**Folding grain tank extension for combine harvesters**

**Who and why**
- Owners of one combine model who stop to unload too often. The owner or dealer fits the kit.
- Middle-priced product, 200 kits a year.

**Goals**
- Adds at least 2 m³, filled level.
- Holds wheat (770 kg/m³) heaped at 25° without lasting bend, and sheds it when the tank empties.
- No wheat leaks out. Rapeseed, down to 1.5 mm, should stay in too.
- One person in the empty tank opens and folds it without tools, with no more than 200 N. No loose part can reach the augers.
- The driver sees the grain from the cab at both front corners.
- A foothold inside the rear carries 1.5 kN.
- Carries the combine's satellite receiver, work lamp and level switch.

**Limits**
- Open: within 4.0 m across, 3.4 m fore and aft, and 500 mm above the tank's rim.
- Folded: at most 250 mm above the rim and 150 mm outside the mouth. Cab roof and engine deck lie 200 mm below the rim, front and rear.
- Kit up to 220 kg; no piece longer than 2.1 m.
- Outdoors, -30 to 60 °C, field vibration.

**Fit to the tank**
- Mouth 2450 mm across, 1820 mm fore and aft, corners cut 525 mm at 45°.
- Front and rear: flat rims 55 mm deep, reaching 85 mm outside the mouth, free underneath.
- Right: two brackets level with the rims, for 5/16 in self-tapping bolts 44 mm apart, 32 mm outside the mouth.
- Left: no ledge. Two tank bolts 480 mm apart, 97 mm outside the mouth and 51 mm below rim level, on a face rising 22° outward.
- The tank is clear inside to 800 mm below its rim.

**Design reasoning**

**Why it flares**

The mouth is an octagon of 2.45 × 1.82 m less four corner triangles, 3.91 m². A straight-sided collar would need 2.0 / 3.91 = 512 mm of height for the volume, and I have 500. So the walls must lean outward.

The slope has a floor: wheat heaps at 25°, so flatter panels would keep some. I take 27°, reaching 580 mm out. The panel rises 296 mm, and an upright rim adds 50 mm. The area grows from 3.91 to 9.26 m², and the level volume above the frame comes to about 2.35 m³. With a 90 mm frame below, the rim stands 436 mm above the tank. At 45° the whole 500 mm would buy about 2.28 m³, so a steep wall spends height for nothing.

**Where the panels go for the road**

Hanging them outside fails at once: a panel is 650 mm long and the deck is 200 mm below the rim. They fold inward, into the empty tank.

Eight panels can't all lie flat in one layer, so they go down in order. Front and rear turn 212° and hang steeply. The sides follow at 184°, the rear corners at 152°, the front corners at 140°. The front corners lie highest, about 127 mm over the frame, or 217 mm over the tank. The receiver's shelf on the front panel reaches lowest, some 613 mm below the tank's rim, which leaves room for the receiver under it. Each panel has its own stop 50 mm from its hinge bolt. Weight keeps the panels down; there is no latch.

**What holds eight open panels**

Heaped wheat over a long panel is about 0.30 m³, so 0.30 × 770 × 9.81 ≈ 2300 N. A side or corner panel takes about 1400 N. On the long panel the load sits some 250 mm from the hinge: 575 N·m trying to turn it outward. A stop at the hinge, 50 mm from the bolt, would see 11.5 kN. Cloth corners would fold by themselves, but they'd leave each straight panel to such a stop or to a prop.

So I make all eight panels rigid and close them into a ring. Each corner panel has a wing along either side, bent up 20° to lie under its straight neighbour. Two 12 mm studs in the wing stand through slots in that neighbour. I estimate up to 1.8 kN on a stud, still to be tested. That is 16 MPa in shear over 113 mm², and 1800 / (12 × 2) = 75 MPa where the stud bears on the sheet.

A 3/16 in lynch pin goes through each stud, its head about 0.5 mm above the panel, so the panel can't lift off. The pin's ring snaps over and needs no tool. A nylon lanyard ties every pin to its corner, away from the augers. Until the ring is closed, a corner stands on the heels of two gussets resting on the frame.

**Sheet and rim**

The panels are 2 mm S355. They make up about 115 kg of the kit; 3 mm would add 57 kg and put it near 250 kg, over the limit. My estimate for the peak stress under heaped wheat is 270 MPa, which rules out S235 at this thickness.

The top edge is folded into a 50 mm leg, a 30 mm flange and a 15 mm lip to keep it from bowing. The foot is joggled 20 mm. Angles spot welded under the straight panels back up the hinges and the foothold. The corners get riveted angles on top and gussets below.

**Frame and hinges**

A one-piece frame would be 2570 mm across, too long. I split it into four welded corners and four straight splices, with two bolts at each of eight joints. Splitting at the mitres would also do for length. But with the joint on the straight run, the outer hinge lug of each arm doubles as the joint plate.

The section is a 90 × 60 × 3 mm S235 channel, open inward so that lugs weld into it and spanners reach the joint bolts. The tank's front and rear rims carry the long sides.

Each panel turns on two hinges. A folded saddle straddles two 5 mm lugs, with one 3/8 × 6 in bolt through all four walls. Straight panels have 3 mm of end play each way and corners 2 mm, because a welded and bolted frame won't put the lugs exactly in place.

**Holding on to the tank**

Four hold-downs of 4 mm S355 bolt to the long splices and hook under the 55 mm rims. On the right, two bolts go down into the tank's brackets.

The left has no ledge, so an angle under the frame hangs on two brackets that use the tank's own bolts. I give this side its own panel, half of each neighbouring corner and a quarter of the kit's weight: 1400 + 1400 + 480 ≈ 3.3 kN. Each bracket then sees 1.65 kN × 32 mm ≈ 53 N·m. Across the bolt slots its section modulus is 112 × 4² / 6 = 299 mm³, so about 180 MPa in S355. The angle itself is weaker: 130 × 3² / 6 = 195 mm³ behind each bracket, so about 270 MPa in S235, past yield. Unless its full length proves to share the load, field jolts included, it must become 4 mm S355. Crossed slots take up the tank's scatter.

**Keeping grain in**

Each sheet lies on the frame's edge along its hinge line. The wings lap the seams from 30 mm up, and a sponge wedge on the frame closes the foot below them. At the rim each wing turns up into a tab that laps the next panel's leg.

**Seeing in, climbing in, carrying things**

The two front corners have polycarbonate panes in an H-section rubber strip. A 276 mm pane grows about 1.7 mm from -30 to 60 °C, and the strip's lips cover 11 mm of its edge.

The foothold is a length of serrated safety grating between two folded ends, 320 mm over all, on four bolts. Only the rear panel has angles behind it; at the front it wouldn't be rated for 1.5 kN, so the front panel has no holes for it. The receiver can change sides: the rear has its bolt pattern as knockouts. Brackets under the rim take the lamp and the level switch.

**Making 200 a year**

A press tool for a long panel would serve 400 parts a year, so all the sheet steel is laser cut, and folded on a press brake where it bends. That asks for only two inside radii (3 mm for 2 and 3 mm sheet, 8 mm for 4 mm) and slots for some of the sizes that cross a bend. Plates that go into the channel get 0.75 mm of room above and below. Studs are turned and panes routed. Hinge bolts, pins, lanyards, rubber, grating and fasteners are bought. Welding comes before the powder coat; rivets, rubber, panes and plated parts come after.

**Order of assembly**

Weld and coat the frame corners, splices and panels. Rivet on the stiffeners and fit the panes. Bolt the frame together and stick on the seam wedges. Hinge on the corners, then the straight panels, which drop over the studs. Add foothold, brackets and pins. Put the left support on the tank, hoist the collar on, bolt it to the support, and fit the two tank bolts on the right and the hold-downs.

**Check against the brief**

- Volume: met, about 2.35 m³.
- Wheat heaped at 25°: to be tested. The estimate is 270 MPa in 355 MPa steel, with 18 mm of sag in a long panel.
- Sheds its load: missed in part. Whether the panels shed dry wheat is to be tested, with little in hand over its 25°: they slope 27°, but the valleys between them only 25.2°. If wheat stays there, the panels must be steeper. The frame's open channel keeps some on its lower flange: a 25° heap 57 mm deep and 7.3 m round is about 4 kg. Sponge wedges steeper than 27° must fill that flange between the lugs, stuck in last because they cover the bolts to the tank. Their slope and the cuts round bolts and nuts have to be worked out; whether wheat slides off them is to be tested. Damp grain is to be tested.
- Leaks: missed at the very top, where the rim has a notch about 10 mm wide and 6 mm deep at each of the eight seams; a heaped load can trickle out there. A rubber flap must close each notch and still let the panels swing past. Below the notches no opening in the collar is drawn wider than 2 mm, which keeps wheat in; whether welding and sag open any further has to be tried. At 2 mm the corners' drain slots and the knockouts' slits would let 1.5 mm rapeseed through, so both are cut 1 mm wide. Whether water still drains, and whether rapeseed stays in at the seams, is to be tested. The line between frame and tank has no seal and must be checked at the first fitting.
- One person, no tools, 200 N: the force is met. The heaviest panel is about 25 kg and needs some 130 N at the rim; a 3 kg receiver would bring the front one to about 165 N. The reach to the upper pins is to be tested.
- Loose parts: met; all 16 pins are tethered.
- View from the cab: not shown. Each front corner has a window, but its middle is some 450 mm above the cab roof. The sight line past the roof's edge has to be drawn, and the window moved if the roof hides it.
- Foothold: to be tested; I estimate 200 MPa in S355 at 1.5 kN.
- Receiver, lamp and switch: met, each has a bracket. The room for lamp and switch between the folded panels is to be checked at the first fitting.
- Open size: met, 3616 × 3071 mm over tabs and receiver shelf, and under 440 mm above the tank, the receiver itself not counted. It has 64 mm left under the 500 mm; if it's taller, its shelf must come down.
- Folded: met, 217 mm above the rim and about 120 mm outside the mouth. Nobody may stand on the folded panels. But someone climbing in may well do so, and 1.5 kN at the rim puts 1500 × 650 / 50 ≈ 20 kN on the stops; the panels need rests that carry a person. Below the rims are only other panels and the open tank, so the rests must bear on the frame or the tank's walls, clear of the panels' swing; their place and weight have to be worked out.
- Mass: met for the pieces drawn, 195 kg by their sum. The kit's wall brace, tank caps and harness aren't drawn, nor are the rests, the rim flaps and the wedges for the lower flange; together they must stay within the other 25 kg.
- Longest piece: met, the long panels at 1866 mm.
- Fit to the tank: met as drawn, with bolts 44 mm apart and 32 mm out on the right, 480 mm apart, 97 mm out and 51 mm down on the left, and hooks that reach 17 mm in beneath the rims. The left angle's strength is open.
- Temperature and vibration: to be tested, above all the unlatched folded panels on a rough road.
- Price: not costed; parts, welding and coating have to be priced before release.

**What comes next**

The model that follows doesn't have the rests, the rim flaps or the lower flange's wedges yet. All three items hold up its release, as do the left angle's strength, the view from the cab and the price.

1. Design the rests and prove them under a person's load.
2. Make the flaps and try them with a heaped load.
3. Fit the wedges, and run wheat and rapeseed through a first kit.

design.py (build123d, millimetres) builds the pieces and their assembly, and ends with product, the parts list, where each made piece names the folder of its shop programs. Its other words: bodies: what moves as one, the first standing still; joins: how the copies of a body hold; joints: a tree, each at 0 in the pose drawn; stops: copies that meet at the end of a range; cables: drawn only; order: each copy with the way it comes from, and how far; show: about six seconds of the product at work; stands: false if it is held, hung or bolted down; mounted: what a wall, door or bench holds; hosted: borne by the machine named in part_of; part_of: the larger machine; carries: the load of its use; yearly: how many are made in a year; spec: the ratings, loads, sizes and flows of such a product. Part 1 of 2:

FILE: design.py
"""Grain tank extension for a combine: eight hinged steel panels on a bolted frame, pinned open into a funnel."""
from itertools import pairwise
from math import acos, asin, atan, cos, degrees, radians, sin, sqrt, tan

from build123d import *


# Each side has its own axes: x along the hinge, y outward, z up, from the middle of the frame's top inner edge.
INCH = 25.4
HANDS = (-1, 1)
STEEL, STRONG_STEEL = "mild steel S235", "structural steel S355"
SHEET, PLATE, HEAVY, LUG_T = 2, 3, 4, 5  # thicknesses
BEND, HEAVY_BEND = 3, 8  # inner radii
BOLT_HOLE, BOLT_SLOT = 9, 20  # for 5/16 in bolts

# Frame
ACROSS, FORE_AFT, CORNER_CUT = 2450, 1820, 525  # the opening
LONG, SHORT, DIAGONAL = ACROSS / 2 - CORNER_CUT, FORE_AFT / 2 - CORNER_CUT, CORNER_CUT / sqrt(2)  # half sides
MITRE = tan(radians(22.5))
FRAME_H, FRAME_W = 90, 60
JOINT_BOLTS = [(28, -24), (28, -66)]
FIT_UP = 0.75  # over and under each plate that is welded into the channel

# Panels
SLOPE, RUN = 27, 580
RIM_LEG, RIM_FLANGE, RIM_LIP, RIM_BACK = 50, 30, 15, 8
FOOT_GAP, FOOT_DROP, FOOT_LIP = 4, 20, 12  # the joggle that stiffens the foot
STRAIGHT_LIP_BACK, CORNER_LIP_BACK = 150, 12  # the joggles stop short of the mitres, to fold past each other
SIN, COS, TAN = sin(radians(SLOPE)), cos(radians(SLOPE)), tan(radians(SLOPE))
RISE = RUN * TAN
TOP = RISE + RIM_LEG
SETBACK = tan(radians(90 - SLOPE) / 2)  # of a bend from the slope to upright, for each mm of radius
SLOPED = Rot(SLOPE, 0, 0)  # the sheet's underside, y up the slope
RIM = Pos(0, RUN, TOP)  # the rim's top outer edge
DRAIN_L, DRAIN_OUT, DRAIN_UP = 40, 108, 42
SLIT = 1  # width of the drains and round the knockouts, too narrow for rapeseed

# Seams
TAPER = COS * MITRE
SEAM = degrees(atan(TAPER))  # a seam's lean in the sheet
CREASE = 2 * asin(SIN * sin(radians(22.5)))  # between neighbouring panels, in radians
CREASE_IN = SHEET / sin(CREASE)  # from the mitre to the wing's crease
SEAM_GAP = 1
WING_FROM, WING_TO, WING_FOOT, WING_TOP, WING_R = 30, 650, 15, 70, 10  # the lap under the straight panel
TAB_W, TAB_GAP = 25, 1  # the wing's end turns up round the straight panel's rim
WEDGE_L, WEDGE_W, WEDGE_PRESS = 50, 48, 0.8  # sponge under each seam's foot
STUDS_UP, STUD_IN = (294, 590), 24
STUD_D, STUD_H, STUD_HEAD, STUD_HEAD_H, STUD_NOSE, STUD_TIP = 12, 20, 16, 3, 8, 4
STUD_SEAT, STUD_HOLE, STUD_SLOT, CROSS_HOLE, CROSS_H = 12.2, 15, 20, 5.5, 6.8  # cross hole for a 3/16 in pin
TETHER, TETHER_D, TETHER_HOLE, TETHER_NECK = (408, 464), INCH / 4, 6.7, 4

# Hinges
HINGE_IN, CORNER_HINGE = 228, 196  # from the mitre; from a corner's middle
SADDLE_W, SADDLE_H, SADDLE_TO, SADDLE_SLOT = 134, 27, 36, (10, 28)
STRAIGHT_FROM, CORNER_FROM, SLOT_UP = -14, -22, 15  # the bridge reaches past the sheet's edge, to where the ear is deep
EAR, EAR_TOP, EAR_TOE = (SADDLE_W - HEAVY) / 2, 12, 66  # the toe overlaps the rib or gusset under the sheet
EYE, EYE_HOLE = 12, 10.3  # for 3/8 in bolts
PIVOT_ON_SLOPE = (-36, SHEET - FOOT_DROP + EYE)
PIVOT = (SLOPED * Pos(0, *PIVOT_ON_SLOPE)).position
# From ear to lug: at the bolt's head the end play, at its nut enough to keep the lug on the plain shank
STRAIGHT_PLAY, CORNER_PLAY, NUT_PLAY = 3, 2, 9
LUG_OUT, LUG_THROAT = (SADDLE_W - LUG_T) / 2 - HEAVY, 33
ARM = HINGE_IN + LUG_OUT - STRAIGHT_PLAY + LUG_T / 2  # an arm ends in its outer lug
GUSSET_FROM, GUSSET_TO, GUSSET_D, GUSSET_TIP, GUSSET_TAB, GUSSET_PLAY = 8, 620, 40, 5, (30, 20), 0.2
BACKER_UP, BACKER_L, BACKER_W, BACKER_H, BACKER_CLEAR = 324, 620, 24, 32, 4

# Folding, in degrees from open: long and side panels go down into the emptied tank, the corners lie over them
LONG_FOLD, SIDE_FOLD, REAR_FOLD, FRONT_FOLD = 212, 184, 152, 140
STOP_OUT, SEAT_CLEAR, TAIL_TIP = 50, 3, 10  # each panel has flat stops of its own, so far from the hinge bolt

# Fittings on the panels
BRACKET_W, BRACKET_D, BRACKET_HIGH, BRACKET_LOW, BRACKET_HOLE = 130, 58, 16, 46, (-40, -30)
LONG_BRACKET, SHORT_BRACKET, CORNER_BRACKET = 548, 324, 375
RIB_AT, RIB_UP, RIB_L, RIB_W, RIB_H = 318, 309, 582, 52, 27
RIVET_D, RIVET_HOLE, RIVET_PITCH, RIVET_ROWS = 5, 5.4, 138, (38, 19)  # the hole allows for the coat
RIVETS = [(RIVET_ROWS[k % 2], k * RIVET_PITCH) for k in range(-2, 3)]
WINDOW_UP, WINDOW_H, WINDOW_TOP, WINDOW_FOOT, WINDOW_R = 346, 280, 262, 196, 55  # on the seal's middle line
SEAL_W = 26
SEAL_H, SEAL_WEB, SEAL_GRIP, PANE_T = 10, 4, 0.6, 4  # each lip presses in by its grip
STEP_L, STEP_FROM, STEP_TO, STEP_Z, STEP_FLANGE = 320, 87, 212, 153, 32
STEP_BOLTS = [(hand * 143, up) for hand in HANDS for up in (132, 198)]
PLANK_W, PLANK_H, PLANK_LIP = 4.75 * INCH, 1.5 * INCH, 7 / 8 * INCH  # two-diamond safety grating
GRIP_L, GRIP_W, GRIP_PITCH, GRIP_ROW, GRIP_COUNT = 48, 22, 34, 27, 9
GRIP_H, TOOTH_H, TOOTH_PITCH = 5, 3, 9
GPS_W, GPS_SHELF, GPS_R, GPS_SLOT_IN = 126, 88, 12, 22
GPS_FOOT, GPS_BOLT, GPS_DOWN = 70, 42, 32
SENSOR_FOOT, SENSOR_FLANGE, SENSOR_TIP, SENSOR_H, SENSOR_R, SENSOR_SLOT = (-83, -12), 27, -142, 80, 12, 84
SENSOR_NOTCH = [(-2, 20), (-2, 34), (-16, 42), (-16, 62), (-40, SENSOR_H)]  # clears the rim's lip
SENSOR_SEAT = Pos(0, 0, -RIM_LEG) * SLOPED
LIGHT_FROM, LIGHT_TO, LIGHT_W, LIGHT_NOTCH = -144, -34, 40, 13

# Fittings to the tank
CLIP_AT, CLIP_W, CLIP_BOLT, CLIP_BOLTS, CLIP_STEP, CLIP_HOOK, CLIP_DROP = 320, 140, -55, 90, 36, 28, 55
SUPPORT_L, SUPPORT_H, SUPPORT_W, SUPPORT_BOLT, SUPPORT_OUT = 620, 50, 55, (22, 32), 65
RELIEF_R, RELIEF_H = 200, 15
HANGER_AT, HANGER_W, HANGER_BOLT, HANGER_BOLTS, HANGER_SLOT = 240, 130, 25, 60, 105
HANGER_LOW, HANGER_FOOT, HANGER_HOLE, HANGER_RISE = 64, 55, 35, 22
FRAME_TOP = FRAME_H + CLIP_DROP + HEAVY

# Bought pieces, in inch sizes
HINGE_BOLT_D, HINGE_BOLT_L, HINGE_THREAD, HINGE_HEX = 3 / 8 * INCH, 6 * INCH, INCH, 9 / 16 * INCH
HINGE_HEAD_H, LOCK_NUT_H, LOCK_COLLAR_H = 6, 8.5, 3
WASHER, LARGE_WASHER = (10.3, 20.6, 1.6), (8.7, 31.75, 3)
BOLT_D, BOLT_L, BOLT_HEX, BOLT_FLANGE, NUT_H = 5 / 16 * INCH, 3 / 4 * INCH, INCH / 2, 17.3, 7.2
TANK_BOLT_L = INCH
PIN_D, PIN_L, PIN_HEAD, PIN_HEAD_H, RING_D, RING_WIRE = 3 / 16 * INCH, 25 / 16 * INCH, 8.5, 8, 42, 2

UP = (Align.CENTER, Align.CENTER, Align.MIN)


def folded(points, t, radius=BEND):
    """Section of a bent sheet: the points run along one face, and the metal lies to their left."""
    face = [Vector(p) for p in points]
    left = [(b - a).normalized().rotate(Axis.Z, 90) for a, b in pairwise(face)]
    back = [p + (a + b) * t / (1 + a.dot(b)) for p, a, b in zip(face, left[:1] + left, left + left[-1:])]
    with BuildSketch() as section:
        Polygon(*face, *back[::-1], align=None)
        for p, q, a, b in zip(face[1:], back[1:], left, left[1:]):
            inner, outer = (q, p) if a.cross(b).Z > 0 else (p, q)
            round_off([inner], radius)
            round_off([outer], radius + t)
    return section.sketch


def round_off(corners, radius):
    """Rounds the corners of the open sketch that lie at these points."""
    fillet([vertices().sort_by_distance(tuple(Vector(p)))[0] for p in corners], radius)


def on_sheet(y):
    """The point of the sheet's upper face that lies y from the rim's outer edge."""
    return y, y * TAN + SHEET / COS - RIM_LEG


def wing(hand):
    """A wing's upper face on a corner panel: y runs up the crease."""
    seam = SLOPED * Pos(hand * DIAGONAL, 0) * Rot(0, 0, -hand * SEAM)
    return seam * Pos(hand * SHEET / tan(CREASE), 0, SHEET) * Rot(0, -hand * degrees(CREASE), 0)


def arm(hand):
    """A frame arm's axes, from its corner's."""
    return Pos(hand * DIAGONAL, 0) * Rot(0, 0, -45 * hand)


def rib(hand):
    return SLOPED * Pos(hand * RIB_AT, RIB_UP, SHEET) * Rot(0, 0, 90 - 90 * hand)


def channel(start, end, mitred=()):
    """Frame channel along x, open inward, about its mid height; mitred lists the hands that are mitred."""
    h, flat = FRAME_H / 2, FRAME_W - PLATE - BEND
    a, b = (flat * MITRE * (hand in mitred) for hand in HANDS)
    with BuildPart() as part:
        with BuildSketch(Plane.YZ.offset(start - a)):
            add(folded([(0, -h), (FRAME_W, -h), (FRAME_W, h), (0, h)], PLATE))
        extrude(amount=end + b - start + a)
        with BuildSketch():
            Polygon((start, 0), (end, 0), (end + b, flat), (end + b, FRAME_W), (start - a, FRAME_W), (start - a, flat), align=None)
        extrude(amount=h, both=True, mode=Mode.INTERSECT)
        with BuildSketch(Plane.XZ.offset(-FRAME_W) * Pos((start - a + end + b) / 2 + (b - a) * BEND / flat / 2, 0)):  # the webs meet, for the weld
            Rectangle(end - start + (a + b) * (1 + BEND / flat), FRAME_H - 2 * (PLATE + BEND))
        extrude(amount=PLATE)
    return part.part


def make_frame_diagonal():
    return channel(-DIAGONAL, DIAGONAL, HANDS)


def make_frame_arm():
    return channel(0, ARM, [-1])


def make_long_splice():
    with BuildPart() as splice:
        add(channel(ARM - LONG, LONG - ARM))
        with BuildSketch(Plane.XZ):
            with Locations([(hand * CLIP_AT, FRAME_H / 2 + CLIP_BOLT) for hand in HANDS]), GridLocations(CLIP_BOLTS, 0, 2, 1):
                Circle(BOLT_HOLE / 2)  # for the hold-downs
        extrude(amount=-FRAME_W, mode=Mode.SUBTRACT)
    return splice.part


def make_short_splice():
    with BuildPart() as splice:
        add(channel(ARM - SHORT, SHORT - ARM))
        with BuildSketch():
            with Locations([(hand * SUPPORT_BOLT[0], SUPPORT_BOLT[1]) for hand in HANDS]):
                Circle(BOLT_HOLE / 2)  # bolted to the support on the left, and to the tank on the right
        extrude(amount=-FRAME_H, mode=Mode.SUBTRACT)
    return splice.part


def make_end_plate():
    """Fills the channel; its back corners clear the bends."""
    with BuildPart() as plate:
        with BuildSketch(Plane.YZ) as outline:
            with Locations((0, -FRAME_H / 2)):
                Rectangle(FRAME_W - PLATE, FRAME_H - 2 * (PLATE + FIT_UP), align=(Align.MIN, Align.CENTER))
            chamfer(outline.vertices().group_by(Axis.X)[-1], BEND + 1)
            with Locations(JOINT_BOLTS):
                Circle(BOLT_HOLE / 2, mode=Mode.SUBTRACT)
        extrude(amount=LUG_T / 2, both=True)
    return plate.part


def lug(front):
    """An end plate with a neck that passes under the panel's foot; front is its edge from the eye down."""
    y, z = PIVOT.Y, PIVOT.Z
    with BuildPart() as part:
        add(make_end_plate())
        with BuildSketch(Plane.YZ):
            Polygon(*front, (0, PLATE + FIT_UP - FRAME_H), (0, -LUG_THROAT), (y + EYE, -LUG_THROAT), (y + EYE, z), align=None)
            round_off([(y + EYE, -LUG_THROAT), *front[1:]], LUG_T / 2)
            with Locations((y, z)):
                Circle(EYE)
                Circle(EYE_HOLE / 2, mode=Mode.SUBTRACT)
        extrude(amount=LUG_T / 2, both=True)
    return part.part


def brow(toward):
    """Where a line from this point touches the front of the lug's eye."""
    eye = Vector(PIVOT.Y, PIVOT.Z)
    return eye + (toward - eye).normalized().rotate(Axis.Z, -degrees(acos(EYE / (toward - eye).length))) * EYE


def make_corner_lug():
    return lug([brow(Vector(0, PLATE + FIT_UP - FRAME_H))])


def seat_lug(fold):
    """The saddle's bridge lies flat on its seat when a straight panel is folded."""
    near, high = STRAIGHT_FROM - PIVOT_ON_SLOPE[0] - SEAT_CLEAR, SADDLE_H - PIVOT_ON_SLOPE[1]
    seat = [Vector(PIVOT.Y, PIVOT.Z) + Vector(at).rotate(Axis.Z, SLOPE + fold) for at in ((near, EYE), (near, high), (STOP_OUT, high))]
    return lug([brow(seat[0]), *seat, (seat[-1].X + LUG_T, PLATE + FIT_UP - FRAME_H)])


def make_long_lug():
    return seat_lug(LONG_FOLD)


def make_side_lug():
    return seat_lug(SIDE_FOLD)


def panel(half, lips):
    """Sloping sheet with a joggled foot and a folded rim, and the rim's half length; half is taken at the frame's edge."""
    knee = Vector(-FOOT_GAP, -FOOT_GAP * TAN)
    heel = knee - (0, FOOT_DROP / COS)
    low = -FOOT_GAP / COS + BEND * SETBACK  # where the flat meets the foot's bend
    high = RUN / COS - (BEND + SHEET) * SETBACK + BEND * COS  # the seam's edge runs on through the knee
    rim = half + high * TAPER
    with BuildPart() as part:
        with BuildSketch(Plane.YZ):
            add(folded([heel - Vector(COS, SIN) * FOOT_LIP, heel, knee, (RUN, RISE), (RUN, TOP), (RUN - RIM_FLANGE, TOP), (RUN - RIM_FLANGE, TOP - RIM_LIP)], SHEET))
        extrude(amount=rim, both=True)
        with BuildSketch(SLOPED):
            Polygon((lips, -RIM_LEG), (rim, -RIM_LEG), (rim, high), (half + SHEET * TAPER, SHEET), (lips, low), align=None)
            mirror(about=Plane.YZ)
        extrude(amount=FOOT_DROP, both=True, mode=Mode.SUBTRACT)
    return part.part, rim


def straight_panel(half):
    """Its ends lie on the corners' wings; the studs' slots run along the seams."""
    sheet, _ = panel(half - (CREASE_IN + SEAM_GAP) / cos(radians(SEAM)), half - STRAIGHT_LIP_BACK)
    with BuildPart() as part:
        add(sheet)
        with BuildSketch(SLOPED):
            with Locations([Pos(-hand * half, 0) * Rot(0, 0, hand * SEAM) * Pos(hand * (CREASE_IN + STUD_IN), up) for hand in HANDS for up in STUDS_UP]):
                SlotOverall(STUD_SLOT, STUD_HOLE, rotation=90)
        extrude(amount=SHEET, mode=Mode.SUBTRACT)
    return part.part


def bolt_seats(points, opened):
    """Bolt holes, or knockouts that still hang on a tab."""
    with BuildSketch() as seats:
        with Locations(points):
            Circle(BOLT_HOLE / 2)
            if not opened:
                Circle(BOLT_HOLE / 2 - SLIT, mode=Mode.SUBTRACT)
                Rectangle(SHEET, BOLT_HOLE, align=(Align.CENTER, Align.MIN), mode=Mode.SUBTRACT)
    return seats.sketch


def long_panel(front):
    with BuildPart() as part:
        add(straight_panel(LONG))
        if not front:  # only the rear is stiffened for the step
            with BuildSketch(SLOPED):
                add(bolt_seats(STEP_BOLTS, True))
            extrude(amount=SHEET, mode=Mode.SUBTRACT)
        with BuildSketch(Plane.XZ.offset(-RUN)):
            add(bolt_seats([(hand * GPS_BOLT, TOP - GPS_DOWN) for hand in HANDS], front))
        extrude(amount=SHEET, mode=Mode.SUBTRACT)
    return part.part


def make_front_panel():
    return long_panel(True)


def make_rear_panel():
    return long_panel(False)


def make_side_panel():
    return straight_panel(SHORT)


def wing_flap(setback):
    """The right wing with its crease; its end turns up into a tab that is welded to the corner's leg and laps the straight panel's."""
    def along(x, up):
        return Vector(CREASE_IN + x, up).rotate(Axis.Z, SEAM)

    def crease_at(y):
        return (y - along(setback, 0).Y) / cos(radians(SEAM))

    out = RUN + TAB_GAP
    knee = out / COS - BEND * SETBACK
    edge, tip = along(setback, crease_at(knee + BEND * COS)), along(WING_TOP, WING_TO)
    with BuildPart() as flap:
        with BuildSketch(Plane(arm(1) * Plane.YZ.location)):
            add(folded([(out, TOP - BEND - SHEET), (out, out * TAN), (0, 0)], SHEET))
        extrude(amount=RUN, both=True)
        with BuildSketch(arm(1) * SLOPED):
            tab = [(edge.X + TAB_W, knee - BEND), (edge.X + TAB_W, knee + RIM_LEG), (edge.X, knee + RIM_LEG), edge]
            Polygon(along(setback, WING_FROM), along(WING_FOOT, WING_FROM), tip, *tab, align=None)
            round_off([tip], WING_R)
            with Locations([along(STUD_IN, up) for up in STUDS_UP]):
                Circle(STUD_SEAT / 2, mode=Mode.SUBTRACT)
        extrude(amount=RIM_LEG, both=True, mode=Mode.INTERSECT)
        with BuildSketch(Plane(wing(1) * Rot(90, 0, 0)).offset(-WING_FROM)):
            add(folded([(SHEET, 0), (0, 0), (-SHEET * cos(CREASE), SHEET * sin(CREASE))], SHEET))
        extrude(amount=WING_FROM - crease_at(knee) + SEAM_GAP)
    return flap.part


def make_rear_corner():
    setback = BEND * tan(CREASE / 2)
    sheet, rim = panel(DIAGONAL + (SHEET / tan(CREASE) - setback) / cos(radians(SEAM)), DIAGONAL - CORNER_LIP_BACK)
    flap = wing_flap(setback)
    with BuildPart() as part:
        add(sheet)
        with BuildSketch(RIM):  # the flange is cut back, so that the straight panels swing past it
            a, b = SHEET + BEND, RIM_FLANGE - SHEET - BEND
            Polygon((rim, -a), (rim - RIM_BACK, -a), (rim - RIM_FLANGE, -b), (rim - RIM_FLANGE, -RIM_FLANGE), (rim, -RIM_FLANGE), align=None)
            mirror(about=Plane.YZ)
        extrude(amount=-RIM_LIP, mode=Mode.SUBTRACT)
        with BuildSketch(RIM):
            with GridLocations(2 * rim, 0, 2, 1):
                Rectangle(2 * RIM_BACK, RIM_FLANGE)
        extrude(amount=-2 * BEND, mode=Mode.SUBTRACT)
        add([flap, flap.mirror(Plane.YZ)])
        with BuildSketch(SLOPED):
            for hand in HANDS:
                with Locations([(hand * (RIB_AT + x), RIB_UP + y) for x, y in RIVETS]):
                    Circle(RIVET_HOLE / 2)
                with Locations((hand * TETHER[0], TETHER[1])):
                    Circle(TETHER_HOLE / 2)
                with Locations([(hand * CORNER_HINGE + k * DRAIN_OUT, DRAIN_UP) for k in HANDS]):
                    SlotOverall(DRAIN_L, SLIT)
                with Locations((hand * (CORNER_HINGE + EAR), GUSSET_TAB[0])):  # for the gusset's tab, under the saddle's ear
                    Rectangle(LUG_T + GUSSET_PLAY, GUSSET_TAB[1] + GUSSET_PLAY)
        extrude(amount=SHEET, mode=Mode.SUBTRACT)
    return part.part


def window(grow):
    """The seal's middle line, grown all round."""
    with BuildSketch() as outline:
        a, b, h = WINDOW_FOOT / 2, WINDOW_TOP / 2, WINDOW_H / 2
        Polygon((-a, -h), (a, -h), (b, h), (-b, h), align=None)
        fillet(outline.vertices(), WINDOW_R)
        offset(amount=grow)
    return outline.sketch


def make_window_corner():
    with BuildPart() as part:
        add(make_rear_corner())
        with BuildSketch(SLOPED * Pos(0, WINDOW_UP)):
            add(window(SEAL_WEB / 2))
        extrude(amount=SHEET, mode=Mode.SUBTRACT)
    return part.part


def make_window_pane():
    with BuildPart() as pane:
        add(window(-SEAL_WEB / 2))
        extrude(amount=PANE_T / 2, both=True)
    return pane.part


def make_window_seal():
    with BuildPart() as seal:
        with BuildSketch():
            add(window(SEAL_W / 2))
            add(window(-SEAL_W / 2), mode=Mode.SUBTRACT)
        extrude(amount=SEAL_H / 2, both=True)
        fillet(seal.faces().filter_by(Plane.XY).edges(), SEAL_H / 4)
        with BuildSketch():
            add(window(SEAL_W))
            add(window(SEAL_WEB / 2), mode=Mode.SUBTRACT)
        extrude(amount=SHEET / 2 - SEAL_GRIP, both=True, mode=Mode.SUBTRACT)
        with BuildSketch():
            add(window(-SEAL_WEB / 2))
        extrude(amount=PANE_T / 2 - SEAL_GRIP, both=True, mode=Mode.SUBTRACT)
    return seal.part

def saddle(front, nose):
    """Drawn on the slope; its ears follow the sheet and the joggled foot. front: the bridge's edge; nose: the ears' ends, as corners and radii."""
    half, (y, z) = SADDLE_W / 2, PIVOT_ON_SLOPE
    knee = ((SHEET * SIN - FOOT_GAP - SHEET) / COS, SHEET)
    heel = (knee[0] - FOOT_DROP * TAN, z - EYE)
    notches = [(SADDLE_TO, EAR_TOP), (front, EAR_TOP)]
    with BuildPart() as part:
        with BuildSketch(Plane.XZ):
            add(folded([(half, -SADDLE_W), (half, SADDLE_H), (-half, SADDLE_H), (-half, -SADDLE_W)], HEAVY, HEAVY_BEND))
        extrude(amount=SADDLE_W, both=True)
        with BuildSketch(Plane.YZ):
            Polygon(heel, knee, (EAR_TOE, SHEET), (EAR_TOE, SHEET + HEAVY), notches[0], (SADDLE_TO, SADDLE_H), (front, SADDLE_H), notches[1], *(at for at, _ in nose), align=None)
            round_off([heel, *notches], BEND)
            round_off([knee], BEND + SHEET)
            for at, radius in nose:
                round_off([at], radius)
            with Locations((y, z)):
                Circle(EYE_HOLE / 2, mode=Mode.SUBTRACT)
        extrude(amount=half, both=True, mode=Mode.INTERSECT)
        with BuildSketch(Pos(0, SLOT_UP)):
            RectangleRounded(*SADDLE_SLOT, PLATE)
        extrude(amount=SADDLE_H, mode=Mode.SUBTRACT)
    return part.part

def make_hinge_saddle():
    y, z = PIVOT_ON_SLOPE
    return saddle(STRAIGHT_FROM, [((y - EYE, EAR_TOP), EYE), ((y - EYE, z - EYE), EYE)])


def corner_saddle(fold):
    """Its ears end in tails that come to lie flat under the frame's top flange when the corner is folded."""
    (y, z), flange = PIVOT_ON_SLOPE, -PLATE - PIVOT.Z
    tail = [Vector(y, z) + Vector(at).rotate(Axis.Z, -SLOPE - fold) for at in ((STOP_OUT, flange - TAIL_TIP), (STOP_OUT, flange), (EYE, flange))]
    return saddle(CORNER_FROM, [((y - EYE / 2, EAR_TOP), EYE), *((at, BEND) for at in tail), ((y + EYE / 2, z - EYE), BEND)])


def make_front_saddle():
    return corner_saddle(FRONT_FOLD)


def make_rear_saddle():
    return corner_saddle(REAR_FOLD)


def make_gusset():
    """Drawn on the slope; a tab places it behind the saddle's ear, and its heel holds the open corner until the ring is closed."""
    apex = (GUSSET_D / TAN, -GUSSET_D)
    with BuildPart() as gusset:
        with BuildSketch(Plane.YZ):
            Polygon((GUSSET_FROM, 0), (GUSSET_FROM, -GUSSET_FROM * TAN), apex, (GUSSET_TO, -GUSSET_TIP), (GUSSET_TO, 0), align=None)
            round_off([apex], GUSSET_D)
            with Locations((GUSSET_TAB[0], SHEET / 2)):
                Rectangle(GUSSET_TAB[1], SHEET)
        extrude(amount=LUG_T / 2, both=True)
    return gusset.part


def make_backing_rib():
    """An angle that is spot welded under a straight panel; both ends are cut to the slope, so that it serves either hand."""
    half, end = BACKER_L / 2, (BACKER_UP - BACKER_L / 2) * TAN
    knee = BACKER_UP - BACKER_H / TAN
    with BuildPart() as angle:
        with BuildSketch(Plane.XZ):
            add(folded([(BACKER_W, 0), (-SHEET / 2, 0), (-SHEET / 2, -BACKER_H)], SHEET))
        extrude(amount=half, both=True)
        with BuildSketch(Plane.YZ):
            Polygon((-half, 0), (-half, -end), (-knee, -BACKER_H), (knee, -BACKER_H), (half, -end), (half, 0), align=None)
        extrude(amount=BACKER_W, both=True, mode=Mode.INTERSECT)
    return angle.part


def make_seam_wedge():
    """Sponge strip, stuck round a mitre on the frame's top; drawn as the open panels press it down to their slope."""
    with BuildPart() as wedge:
        with BuildSketch(Plane.YZ.offset(-WEDGE_L)):
            Polygon((0, 0), (WEDGE_W, 0), (WEDGE_W, WEDGE_W * TAN + WEDGE_PRESS), align=None)
        extrude(amount=2 * WEDGE_L)
        mitre = Plane.YZ.rotated((0, 0, -22.5))
        split(bisect_by=mitre, keep=Keep.BOTTOM)
        mirror(about=mitre)
    return wedge.part


def make_rim_bracket():
    """Drawn from the rim's top outer edge; its cheeks pass under the lip and bear on leg and sheet."""
    half, heel, notch = BRACKET_W / 2, on_sheet(-SHEET), (4 * PLATE - BRACKET_D, -BRACKET_LOW)
    with BuildPart() as bracket:
        with BuildSketch():
            add(folded([(-half, 0), (-half, -BRACKET_D), (half, -BRACKET_D), (half, 0)], PLATE))
        extrude(amount=-2 * RIM_LEG)
        with BuildSketch(Plane.YZ):
            Polygon((-SHEET, -BRACKET_HIGH), (-BRACKET_D, -BRACKET_HIGH), (-BRACKET_D, -BRACKET_LOW), notch, on_sheet(BRACKET_HOLE[0]), heel, align=None)
            round_off([heel, notch], BEND)
            with Locations(BRACKET_HOLE):
                Circle(BOLT_HOLE / 2, mode=Mode.SUBTRACT)
        extrude(amount=half, both=True, mode=Mode.INTERSECT)
    return bracket.part


def make_stiffener():
    with BuildPart() as angle:
        with BuildSketch(Plane.XZ):
            add(folded([(0, RIB_H), (0, 0), (RIB_W, 0)], SHEET))
        extrude(amount=RIB_L / 2, both=True)
        with Locations(RIVETS):
            Hole(RIVET_HOLE / 2)
    return angle.part


def make_seam_stud():
    r = STUD_D / 2
    with BuildPart() as stud:
        with BuildSketch(Plane.XZ):
            under, head = -SHEET - STUD_HEAD_H, STUD_HEAD / 2
            Polygon((0, under), (head, under), (head, -SHEET), (r, -SHEET), (r, STUD_H - STUD_NOSE), (STUD_TIP / 2, STUD_H), (0, STUD_H), align=None)
        revolve(axis=Axis.Z)
        with Locations(Plane.XZ * Pos(0, CROSS_H)):
            Hole(CROSS_HOLE / 2)
    return stud.part


def make_step_end_right():
    bend = BEND + 2 * SHEET
    low, high = (STEP_FROM + bend * SIN) / COS, (STEP_TO + bend * SIN) / COS
    with BuildPart() as end:
        with BuildSketch(Plane(SLOPED * Rot(90, 0, 0)).offset(-low)):
            add(folded([(STEP_L / 2 - STEP_FLANGE, SHEET), (STEP_L / 2, SHEET), (STEP_L / 2, SHEET + bend)], SHEET))
        extrude(amount=low - high)
        with BuildSketch(Plane.YZ.offset(STEP_L / 2)):
            top = [(STEP_TO, STEP_Z), (STEP_FROM, STEP_Z)]
            Polygon(*((y, y * TAN + bend / COS) for y in (STEP_FROM, STEP_TO)), *top, align=None)
            round_off(top, BEND + SHEET)
        extrude(amount=-SHEET)
        with BuildSketch(SLOPED):
            add(bolt_seats(STEP_BOLTS, True))
        extrude(amount=2 * SHEET, mode=Mode.SUBTRACT)
    return end.part


def make_step_end_left():
    return make_step_end_right().mirror(Plane.YZ)


def make_tread():
    """A length of safety grating; each diamond's rim stands up and is serrated."""
    half, low = PLANK_W / 2, -PLANK_H
    with BuildPart() as rim:
        with BuildSketch() as diamond:
            Polygon((GRIP_W / 2, 0), (0, GRIP_L / 2), (-GRIP_W / 2, 0), (0, -GRIP_L / 2), align=None)
        with BuildSketch():
            offset(diamond.sketch, SHEET, kind=Kind.INTERSECTION)
        extrude(amount=GRIP_H)
        with BuildSketch(Plane.YZ), Locations((0, GRIP_H)), GridLocations(TOOTH_PITCH, 0, 6, 1):
            RegularPolygon(TOOTH_H, 4)
        extrude(amount=GRIP_W, both=True, mode=Mode.SUBTRACT)
    with BuildPart() as plank:
        with BuildSketch(Plane.YZ):
            add(folded([(half - PLANK_LIP, low), (half, low), (half, 0), (-half, 0), (-half, low), (PLANK_LIP - half, low)], SHEET))
        extrude(amount=STEP_L / 2 - SHEET, both=True)
        with GridLocations(GRIP_PITCH, 2 * GRIP_ROW, GRIP_COUNT, 2):
            add(rim.part)
        with BuildSketch(), GridLocations(GRIP_PITCH, 2 * GRIP_ROW, GRIP_COUNT, 2):
            add(diamond.sketch)
        extrude(amount=GRIP_H, both=True, mode=Mode.SUBTRACT)
    return plank.part


def make_gps_bracket():
    """Drawn from the rim's top outer edge."""
    toe = Vector(0, -RIM_LEG) - Vector(COS, SIN) * GPS_FOOT
    with BuildPart() as bracket:
        with BuildSketch(Plane.YZ):
            add(folded([(GPS_SHELF, 0), (0, 0), (0, -RIM_LEG), toe], PLATE))
        extrude(amount=GPS_W / 2, both=True)
        corners = [e for e in bracket.edges().filter_by(GeomType.LINE) if abs(e.length - PLATE) < 0.01 and abs(e.center().Y) > GPS_FOOT / 2]
        fillet(corners, GPS_R)
        with BuildSketch(Plane.XZ):
            add(bolt_seats([(hand * GPS_BOLT, -GPS_DOWN) for hand in HANDS], True))
        with BuildSketch(Pos(0, GPS_SHELF - GPS_SLOT_IN), Pos(0, toe.X, toe.Y) * SLOPED * Pos(0, GPS_SLOT_IN)):
            with GridLocations(2 * GPS_BOLT, 0, 2, 1):
                SlotOverall(BOLT_SLOT, BOLT_HOLE, rotation=90)
        extrude(amount=-PLATE, mode=Mode.SUBTRACT)
    return bracket.part


def make_sensor_bracket():
    """Drawn on the slope; its flange lies on the sheet, so that one bolt holds it."""
    (low, high), root, r = SENSOR_FOOT, SHEET + HEAVY_BEND + 1.5 * HEAVY, SENSOR_R
    hole = (SENSOR_SEAT.inverse() * Pos(0, *BRACKET_HOLE)).position
    tip = [(SENSOR_TIP, SENSOR_H), (SENSOR_TIP, SENSOR_H - 2 * r)]
    with BuildPart() as bracket:
        with BuildSketch(Plane.XZ):
            add(folded([(0, SENSOR_H), (0, SHEET), (SENSOR_FLANGE, SHEET)], HEAVY, HEAVY_BEND))
        extrude(amount=-SENSOR_TIP)
        with BuildSketch(Plane.YZ):
            Polygon((low, root), (low, SHEET), (high, SHEET), (high, root), *SENSOR_NOTCH, *tip, align=None)
            round_off(tip, r)
            round_off(SENSOR_NOTCH, PLATE)
            with Locations((hole.Y, hole.Z)):
                Circle(BOLT_HOLE / 2, mode=Mode.SUBTRACT)
            with Locations((SENSOR_TIP + r + SENSOR_SLOT / 2, SENSOR_H - r)):
                SlotOverall(SENSOR_SLOT, BOLT_HOLE, mode=Mode.SUBTRACT)
        extrude(amount=SENSOR_FLANGE, mode=Mode.INTERSECT)
    return bracket.part


def make_light_bracket():
    """Drawn from the rim's top outer edge; its lower edge stands on the sheet, so that one bolt holds it."""
    ear, under = -RIM_FLANGE / 2, -RIM_LIP - PLATE
    corners = [(LIGHT_FROM, -RIM_FLANGE), on_sheet(-BRACKET_D), on_sheet(ear), (ear, under), (LIGHT_TO, under)]
    with BuildPart() as bracket:
        with BuildSketch(Plane.XZ):
            add(folded([(LIGHT_W, 0), (0, 0), (0, -2 * RIM_LEG)], HEAVY, HEAVY_BEND))
        extrude(amount=-LIGHT_FROM)
        with BuildSketch(Plane.YZ):
            Polygon((LIGHT_TO, 0), (LIGHT_FROM, 0), *corners, align=None)
            round_off(corners, PLATE)
            with Locations(BRACKET_HOLE):
                Circle(BOLT_HOLE / 2, mode=Mode.SUBTRACT)
        extrude(amount=LIGHT_W, mode=Mode.INTERSECT)
        with BuildSketch(Pos(LIGHT_W, (LIGHT_FROM + LIGHT_TO) / 2)):
            SlotCenterToCenter(LIGHT_W, LIGHT_NOTCH)  # takes the lamp's stud
        extrude(amount=-HEAVY, mode=Mode.SUBTRACT)
    return bracket.part


def make_hold_down():
    """Bolts to the frame's web and hooks under the tank's rim."""
    out, step, low = FRAME_W + CLIP_STEP, -FRAME_H, -FRAME_H - CLIP_DROP
    with BuildPart() as clip:
        with BuildSketch(Plane.YZ):
            add(folded([(FRAME_W, -PLATE - BEND), (FRAME_W, step), (out, step), (out, low), (out - CLIP_HOOK, low)], HEAVY, HEAVY_BEND))
        extrude(amount=CLIP_W / 2, both=True)
        with BuildSketch(Plane.XZ.offset(-FRAME_W) * Pos(0, CLIP_BOLT)), GridLocations(CLIP_BOLTS, 0, 2, 1):
            SlotOverall(BOLT_SLOT, BOLT_HOLE, rotation=90)
        extrude(amount=-HEAVY, mode=Mode.SUBTRACT)
    return clip.part


def make_support_angle():
    """Carries the left side of the frame; drawn from the frame's underside."""
    with BuildPart() as angle:
        with BuildSketch(Plane.YZ):
            add(folded([(SUPPORT_OUT, -SUPPORT_H), (SUPPORT_OUT, 0), (SUPPORT_OUT - SUPPORT_W, 0)], PLATE))
        extrude(amount=SUPPORT_L / 2, both=True)
        with BuildSketch(Pos(0, SUPPORT_BOLT[1])):
            with GridLocations(2 * SUPPORT_BOLT[0], 0, 2, 1):
                SlotOverall(BOLT_SLOT, BOLT_HOLE, rotation=90)
        with BuildSketch(Plane.XZ.offset(PLATE - SUPPORT_OUT)):
            with Locations([(hand * HANGER_AT, -HANGER_BOLT) for hand in HANDS]):
                SlotOverall(HANGER_SLOT, BOLT_HOLE)
            with Locations((0, RELIEF_H - SUPPORT_H - RELIEF_R)):
                Circle(RELIEF_R)  # relief for the tank's fittings
        extrude(amount=-PLATE, mode=Mode.SUBTRACT)
    return angle.part


def make_support_bracket():
    """Its foot takes the tank's own bolt; drawn from the frame's underside."""
    foot = Pos(0, SUPPORT_OUT, -HANGER_LOW) * Rot(HANGER_RISE, 0, 0)
    toe = (foot * Pos(0, HANGER_FOOT)).position
    with BuildPart() as bracket:
        with BuildSketch(Plane.YZ):
            add(folded([(SUPPORT_OUT, -PLATE), (SUPPORT_OUT, -HANGER_LOW), (toe.Y, toe.Z)], HEAVY, HEAVY_BEND))
        extrude(amount=HANGER_W / 2, both=True)
        with BuildSketch(Plane.XZ.offset(-SUPPORT_OUT) * Pos(0, -HANGER_BOLT)), GridLocations(HANGER_BOLTS, 0, 2, 1):
            SlotOverall(BOLT_SLOT, BOLT_HOLE, rotation=90)
        with BuildSketch(Plane(foot * Pos(0, HANGER_HOLE)).offset(HEAVY)):
            Circle(BOLT_HOLE / 2)
        extrude(amount=-HEAVY, mode=Mode.SUBTRACT)
    return bracket.part


def hexagon(across, height, flange=0):
    with BuildPart() as head:
        with BuildSketch():
            RegularPolygon(across / 2, 6, major_radius=False)
        extrude(amount=height)
        Cone(0.475 * across + 1.732 * height, 0.475 * across, height, align=UP, mode=Mode.INTERSECT)
        if flange:
            Cylinder(flange / 2, 1.2, align=UP)
    return head.part


def bolt(d, length, head):
    with BuildPart() as part:
        with Locations((0, 0, -length)):
            Cylinder(d / 2, length, align=UP)
        chamfer(part.edges().sort_by(Axis.Z)[0], d / 12)
        add(head)
    return part.part


def make_hinge_bolt():
    return bolt(HINGE_BOLT_D, HINGE_BOLT_L, hexagon(HINGE_HEX, HINGE_HEAD_H))


def make_flange_bolt():
    return bolt(BOLT_D, BOLT_L, hexagon(BOLT_HEX, NUT_H, BOLT_FLANGE))


def make_tank_bolt():
    return bolt(BOLT_D, TANK_BOLT_L, hexagon(BOLT_HEX, NUT_H, BOLT_FLANGE))


def make_lock_nut():
    with BuildPart() as nut:
        add(hexagon(HINGE_HEX, LOCK_NUT_H))
        Cylinder(0.46 * HINGE_HEX, LOCK_NUT_H + LOCK_COLLAR_H, align=UP)
        Hole(HINGE_BOLT_D / 2)
    return nut.part


def make_flange_nut():
    with BuildPart() as nut:
        add(hexagon(BOLT_HEX, NUT_H, BOLT_FLANGE))
        Hole(BOLT_D / 2)
    return nut.part


def make_washer(bore, outside, thickness):
    with BuildPart() as washer:
        Cylinder(outside / 2, thickness, align=UP)
        Hole(bore / 2)
    return washer.part


def make_rivet():
    with BuildPart() as rivet:
        with BuildSketch(Plane.XZ):
            with BuildLine():
                r, head, dome, grip = RIVET_D / 2, 0.875 * RIVET_D, 0.6 * RIVET_D, 2 * SHEET
                Polyline((head, 0), (r, 0), (r, -grip), (head, -grip))
                TangentArc((0, -grip - dome), (head, -grip), tangent=(1, 0))
                Line((0, -grip - dome), (0, dome))
                TangentArc((0, dome), (head, 0), tangent=(1, 0))
            make_face()
        revolve(axis=Axis.Z)
    return rivet.part


def make_push_rivet():
    """Two lanyards loop round its neck; its tail is spread under the sheet."""
    r = TETHER_D / 2
    with BuildPart() as rivet:
        with BuildSketch(Plane.XZ):
            Polygon((0, -9), (r - 1, -9), (r + 0.7, -SHEET), (r, -SHEET), (r, 0), (r + 1.5, 0), (r + 1.5, TETHER_NECK), (8, TETHER_NECK), (7, TETHER_NECK + 2), (0, TETHER_NECK + 2.5), align=None)
        revolve(axis=Axis.Z)
    return rivet.part


def make_lynch_pin():
    with BuildPart() as pin:
        Cylinder(PIN_HEAD / 2, PIN_HEAD_H, align=UP)
        fillet(pin.edges().sort_by(Axis.Z)[-1], PIN_HEAD / 4)
        with Locations((0, 0, -PIN_L)):
            Cylinder(PIN_D / 2, PIN_L, align=UP)
        chamfer(pin.edges().sort_by(Axis.Z)[0], PIN_D / 4)
        with Locations(Plane.YZ * Pos(0, PIN_HEAD_H / 2)):
            Hole(RING_WIRE / 2 + 0.15)
    return pin.part


def make_lynch_ring():
    """Its two ends turn in the pin's head; shut, it rests on the pin's side."""
    r, out = (RING_D - RING_WIRE) / 2, (PIN_HEAD + RING_WIRE) / 2
    reach = sqrt(r * r - out * out) + r
    lean = degrees(asin((PIN_D + RING_WIRE + 0.1) / 2 / reach))
    plane = Plane(Pos(0, 0, PIN_HEAD_H / 2) * Rot(90 + lean, 0, 0))
    with BuildPart() as ring:
        with BuildLine(plane) as path:
            Line((0.5, 0), (out, 0))
            ThreePointArc((out, 0), (0, -reach), (-out, 0))
            Line((-out, 0), (-0.5, 0))
            fillet([v for v in path.vertices() if abs(v.X) > 1], 1.5 * RING_WIRE)
        with BuildSketch(Plane((0.5, 0, PIN_HEAD_H / 2), z_dir=(1, 0, 0))):
            Circle(RING_WIRE / 2)
        sweep(path=path.wires()[0])
    return ring.part


# Where the copies stand. The front is +y; each list runs through the sides in this order.
def side(x, y, heading):
    return Pos(x, y, FRAME_TOP) * Rot(0, 0, heading)


CORNER_X, CORNER_Y = (ACROSS - CORNER_CUT) / 2, (FORE_AFT - CORNER_CUT) / 2
STRAIGHTS = FRONT, REAR, LEFT, RIGHT = side(0, FORE_AFT / 2, 0), side(0, -FORE_AFT / 2, 180), side(-ACROSS / 2, 0, 90), side(ACROSS / 2, 0, -90)
CORNERS = side(-CORNER_X, CORNER_Y, 45), side(CORNER_X, CORNER_Y, -45), side(-CORNER_X, -CORNER_Y, 135), side(CORNER_X, -CORNER_Y, -135)
SIDES = STRAIGHTS + CORNERS
HALVES = LONG, LONG, SHORT, SHORT
HINGES_AT = [half - HINGE_IN for half in HALVES] + [CORNER_HINGE] * 4
# Ribs stand behind one ear of each straight panel's saddles, clear of the frame, and under the step's ends, on the frame
BACKERS_AT = [(k, HINGES_AT[k] + out * EAR, BACKER_CLEAR) for k, out in enumerate((-1, -1, 1, 1))] + [(1, (STEP_L - SHEET) / 2, 0)]
BRACKETS_AT = [LONG_BRACKET] * 2 + [SHORT_BRACKET] * 2 + [CORNER_BRACKET] * 4
MID, UNDER, FLIP = Pos(0, 0, -FRAME_H / 2), Pos(0, 0, -FRAME_H), Rot(180, 0, 0)


ARMS = [c * arm(hand) * MID * Rot(0, 90 - 90 * hand, 0) for c in CORNERS for hand in HANDS]
CORNER_LUGS = [c * Pos(hand * (CORNER_HINGE + x), 0) for c in CORNERS for hand in HANDS for x in (LUG_OUT - CORNER_PLAY, NUT_PLAY - LUG_OUT)]
SEAT_LUGS = [s * Pos(hand * (at + x), 0) for s, at in zip(STRAIGHTS, HINGES_AT) for hand in HANDS for x in (LUG_OUT - NUT_PLAY, STRAIGHT_PLAY - LUG_OUT)]
WEDGES = [c * (Pos(DIAGONAL, 0) if hand > 0 else arm(hand)) for c in CORNERS for hand in HANDS]
END_PLATES = [s * Pos(hand * (half - ARM - LUG_T / 2), 0) for s, half in zip(STRAIGHTS, HALVES) for hand in HANDS]
SADDLES = [s * Pos(hand * at, 0) * SLOPED for s, at in zip(SIDES, HINGES_AT) for hand in HANDS]
GUSSETS = [c * Pos(hand * (CORNER_HINGE + EAR), 0) * SLOPED for c in CORNERS for hand in HANDS]
BACKERS = [SIDES[k] * SLOPED * Pos(hand * at, BACKER_UP + clear) * Rot(0, 0, 90 - 90 * hand) for k, at, clear in BACKERS_AT for hand in HANDS]
BRACKETS = [s * Pos(hand * at, 0) * RIM for s, at in zip(SIDES, BRACKETS_AT) for hand in HANDS]
HEADS_OUT = [-1] * 4 + [1] * 4
HINGE_BOLTS = [s * Pos(PIVOT + (hand * (at + out * (SADDLE_W / 2 + WASHER[2])), 0, 0)) * Rot(0, 90 * hand * out, 0) for s, at, out in zip(SIDES, HINGES_AT, HEADS_OUT) for hand in HANDS]
WASHERS = [b * Pos(0, 0, -WASHER[2] - k * (SADDLE_W + WASHER[2])) for b in HINGE_BOLTS for k in (0, 1)]
LOCK_NUTS = [b * FLIP * Pos(0, 0, SADDLE_W + 2 * WASHER[2]) for b in HINGE_BOLTS]
RIBS = [c * rib(hand) for c in CORNERS for hand in HANDS]
STUDS = [c * wing(hand) * Pos(hand * STUD_IN, up) * Rot(0, 0, 90 * hand) for c in CORNERS for hand in HANDS for up in STUDS_UP]
PINS = [stud * Pos(0, -STUD_D / 2, CROSS_H) * Rot(90, 0, 0) for stud in STUDS]  # across the seam, nearly level

TETHERS = [c * SLOPED * Pos(hand * TETHER[0], TETHER[1], SHEET) for c in CORNERS for hand in HANDS]
WINDOWS = [c * SLOPED * Pos(0, WINDOW_UP, SHEET / 2) for c in CORNERS[:2]]
CHEEKS = [BRACKETS[k] * Pos(BRACKET_W / 2, 0) for k in (1, 9)]  # for the sensor and the light
LARGE_WASHERS = [cheek * Pos(HEAVY, *BRACKET_HOLE) * Rot(0, 90, 0) for cheek in CHEEKS]
CLIPS = [s * Pos(hand * CLIP_AT, 0) for s in (FRONT, REAR) for hand in HANDS]
HANGERS = [LEFT * UNDER * Pos(hand * HANGER_AT, 0) for hand in HANDS]
TANK_BOLTS = [RIGHT * UNDER * Pos(hand * SUPPORT_BOLT[0], SUPPORT_BOLT[1], PLATE) for hand in HANDS]
OUTWARD = Rot(-90, 0, 0)

BOLTED = {  # the seat of each flange bolt's head, and the stack that it clamps
    "joint": [(s * Pos(hand * (half - ARM - LUG_T), *at) * Rot(0, -90 * hand, 0), 2 * LUG_T) for s, half in zip(STRAIGHTS, HALVES) for hand in HANDS for at in JOINT_BOLTS],
    "step": [(REAR * SLOPED * Pos(*at) * FLIP, 2 * SHEET) for at in STEP_BOLTS],
    "gps": [(FRONT * RIM * Pos(hand * GPS_BOLT, PLATE, -GPS_DOWN) * OUTWARD, PLATE + SHEET) for hand in HANDS],
    "sensor": [(LARGE_WASHERS[0] * Pos(0, 0, LARGE_WASHER[2]), LARGE_WASHER[2] + HEAVY + PLATE)],
    "light": [(LARGE_WASHERS[1] * Pos(0, 0, LARGE_WASHER[2]), LARGE_WASHER[2] + HEAVY + PLATE)],
    "support": [(LEFT * UNDER * Pos(hand * SUPPORT_BOLT[0], SUPPORT_BOLT[1], PLATE), 2 * PLATE) for hand in HANDS],
    "hanger": [(at * Pos(hand * HANGER_BOLTS / 2, SUPPORT_OUT - PLATE, -HANGER_BOLT) * OUTWARD * FLIP, PLATE + HEAVY) for at in HANGERS for hand in HANDS],
    "clip": [(at * Pos(hand * CLIP_BOLTS / 2, FRAME_W + HEAVY, CLIP_BOLT) * OUTWARD, PLATE + HEAVY) for at in CLIPS for hand in HANDS],
}
BOLTS = [(use, seat, stack) for use, seats in BOLTED.items() for seat, stack in seats]


def spread(piece, places):
    return [place * piece for place in places]


if __name__ == "__main__":
    assembly = Compound(children=[
        *spread(make_frame_diagonal(), [c * MID for c in CORNERS]),  # Frame diagonal
        *spread(make_frame_arm(), ARMS),  # Frame arm
        *spread(make_corner_lug(), CORNER_LUGS),  # Corner lug
        *spread(make_long_lug(), SEAT_LUGS[:8]),  # Long lug
        *spread(make_side_lug(), SEAT_LUGS[8:]),  # Side lug
        *spread(make_long_splice(), [FRONT * MID, REAR * MID]),  # Long splice
        *spread(make_short_splice(), [LEFT * MID, RIGHT * MID]),  # Short splice
        *spread(make_end_plate(), END_PLATES),  # End plate
        *spread(make_seam_wedge(), WEDGES),  # Seam wedge
        FRONT * make_front_panel(),  # Front panel-1
        REAR * make_rear_panel(),  # Rear panel-1
        *spread(make_side_panel(), [LEFT, RIGHT]),  # Side panel
        *spread(make_window_corner(), CORNERS[:2]),  # Window corner
        *spread(make_rear_corner(), CORNERS[2:]),  # Rear corner
        *spread(make_hinge_saddle(), SADDLES[:8]),  # Hinge saddle
        *spread(make_front_saddle(), SADDLES[8:12]),  # Front saddle
        *spread(make_rear_saddle(), SADDLES[12:]),  # Rear saddle
        *spread(make_gusset(), GUSSETS),  # Gusset
        *spread(make_backing_rib(), BACKERS),  # Backing rib
        *spread(make_rim_bracket(), BRACKETS),  # Rim bracket
        *spread(make_stiffener(), RIBS),  # Stiffener
        *spread(make_rivet(), [r * Pos(x, y, SHEET) for r in RIBS for x, y in RIVETS]),  # Rivet
        *spread(make_seam_stud(), STUDS),  # Seam stud
        *spread(make_window_pane(), WINDOWS),  # Window pane
        *spread(make_window_seal(), WINDOWS),  # Window seal
        *spread(make_hinge_bolt(), HINGE_BOLTS),  # Hinge bolt
        *spread(make_washer(*WASHER), WASHERS),  # Hinge washer
        *spread(make_lock_nut(), LOCK_NUTS),  # Lock nut
        *spread(make_lynch_pin(), PINS),  # Lynch pin
        *spread(make_lynch_ring(), PINS),  # Lynch pin ring
        *spread(make_push_rivet(), TETHERS),  # Push rivet
        REAR * Pos(0, (STEP_FROM + STEP_TO) / 2, STEP_Z) * make_tread(),  # Tread-1
        REAR * make_step_end_left(),  # Step end left-1
        REAR * make_step_end_right(),  # Step end right-1
        FRONT * RIM * make_gps_bracket(),  # GPS bracket-1
        CHEEKS[0] * SENSOR_SEAT * make_sensor_bracket(),  # Sensor bracket-1
        CHEEKS[1] * make_light_bracket(),  # Light bracket-1
        *spread(make_washer(*LARGE_WASHER), LARGE_WASHERS),  # Large washer
        *spread(make_hold_down(), CLIPS),  # Hold-down
        LEFT * UNDER * make_support_angle(),  # Support angle-1
        *spread(make_support_bracket(), HANGERS),  # Support bracket
        *spread(make_tank_bolt(), TANK_BOLTS),  # Tank bolt
        *spread(make_flange_bolt(), [seat for _, seat, _ in BOLTS]),  # Flange bolt
        *spread(make_flange_nut(), [seat * FLIP * Pos(0, 0, stack) for _, seat, stack in BOLTS]),  # Flange nut
    ])


# How it goes together and moves
PANELS = ["Front panel-1", "Rear panel-1", "Side panel-1", "Side panel-2", "Window corner-1", "Window corner-2", "Rear corner-1", "Rear corner-2"]
SPLICES = ["Long splice-1", "Long splice-2", "Short splice-1", "Short splice-2"]
FOLDS = ["front", "rear", "left", "right", "front left", "front right", "rear left", "rear right"]
SADDLE_PAIRS = [("Hinge saddle", k) for k in range(4)] + [(piece, k) for piece in ("Front saddle", "Rear saddle") for k in range(2)]
# The panels fold pair after pair; their weight keeps them on either stop
LAYERS = [dict.fromkeys(pair, fold) for pair, fold in ((FOLDS[:2], LONG_FOLD), (FOLDS[2:4], SIDE_FOLD), (FOLDS[6:], REAR_FOLD), (FOLDS[4:6], FRONT_FOLD))]
# The lugs on each corner's left and right arm
ARM_LUGS = [(("Side lug", 1), ("Long lug", 0)), (("Long lug", 1), ("Side lug", 2)), (("Long lug", 3), ("Side lug", 0)), (("Side lug", 3), ("Long lug", 2))]
OPEN_ON = [(PANELS[k], PANELS[c]) for k, c in enumerate((4, 7, 6, 5))] + [(f"Gusset-{2 * c + 1}", f"Frame diagonal-{c + 1}") for c in range(4)]
FOLDED_ON = ["Long lug-1", "Long lug-5", "Side lug-1", "Side lug-5", *(f"Frame diagonal-{c + 1}" for c in range(4))]
RING_OPEN, PIN_PULL, PIN_ASIDE = 170, 70, 145
X, Y, Z, INWARD, DOWN = (1, 0, 0), (0, 1, 0), (0, 0, 1), (0, -1, 0), (0, 0, -1)


def copies(piece, owner, each):
    return [f"{piece}-{owner * each + k + 1}" for k in range(each)]


def point(place, *at):
    return list((place * Pos(Vector(*at))).position)


def way(place, direction, length=1):
    return list(((place * Pos(*direction)).position - place.position) * length)


def put(names, place, direction, travel=80):
    return {"put": names, "from": way(place, direction), "travel": travel}


def bolted(use):
    return [f"Flange {piece}-{k + 1}" for k, b in enumerate(BOLTS) if b[0] == use for piece in ("bolt", "nut")]


def bolting(use, inside=""):
    """Each bolt, then its nut; the one named as inside is brought in sideways."""
    for k, (its, seat, _) in enumerate(BOLTS):
        near = SIDES[k // 4] if its == "joint" else min(SIDES, key=lambda s: (s.position - seat.position).length)
        for piece, direction, length in (("bolt", Z, BOLT_L + 1), ("nut", DOWN, BOLT_L - 2)) * (its == use):
            name = [f"Flange {piece}-{k + 1}"]
            yield {"put": name, "path": [way(seat, direction, length), way(near * SLOPED if use == "step" else near, INWARD, 200)]} if piece == inside else put(name, seat, direction, 60)


bodies, joins, joints, stops, cables, order = {"frame": []}, [], [], [], [], []

for c, corner in enumerate(CORNERS):  # MIG welded in a jig; each lug on the side away from the saddle's ear
    diagonal, arms, lugs = f"Frame diagonal-{c + 1}", copies("Frame arm", c, 2), copies("Corner lug", c, 4)
    joins += [[name, diagonal, "weld"] for name in arms + lugs]
    steps = [{"put": [diagonal]}, put(lugs, corner, INWARD)]
    for hand, name, pair in zip(HANDS, arms, ARM_LUGS[c]):
        joins += [[seat, name, "weld"] for seat in copies(*pair, 2)]
        steps += [put([name], corner * arm(hand), (hand, 0, 0)), put(copies(*pair, 2), corner * arm(hand), INWARD)]
    joins += [[wedge, diagonal, "glue"] for wedge in copies("Seam wedge", c, 2)]
    order += [{"group": f"frame corner {c + 1}", "steps": steps}, put([f"@frame corner {c + 1}"], corner, Z, 100)]
for k, splice in enumerate(SPLICES):
    plates = copies("End plate", k, 2)
    joins += [[plate, splice, "weld"] for plate in plates]
    order += [{"group": f"splice {k + 1}", "steps": [{"put": [splice]}, put(plates, SIDES[k], INWARD)]}, put([f"@splice {k + 1}"], SIDES[k], Z, 100)]
order += [*bolting("joint", "bolt"), put(copies("Seam wedge", 0, len(WEDGES)), FRONT, Z)]
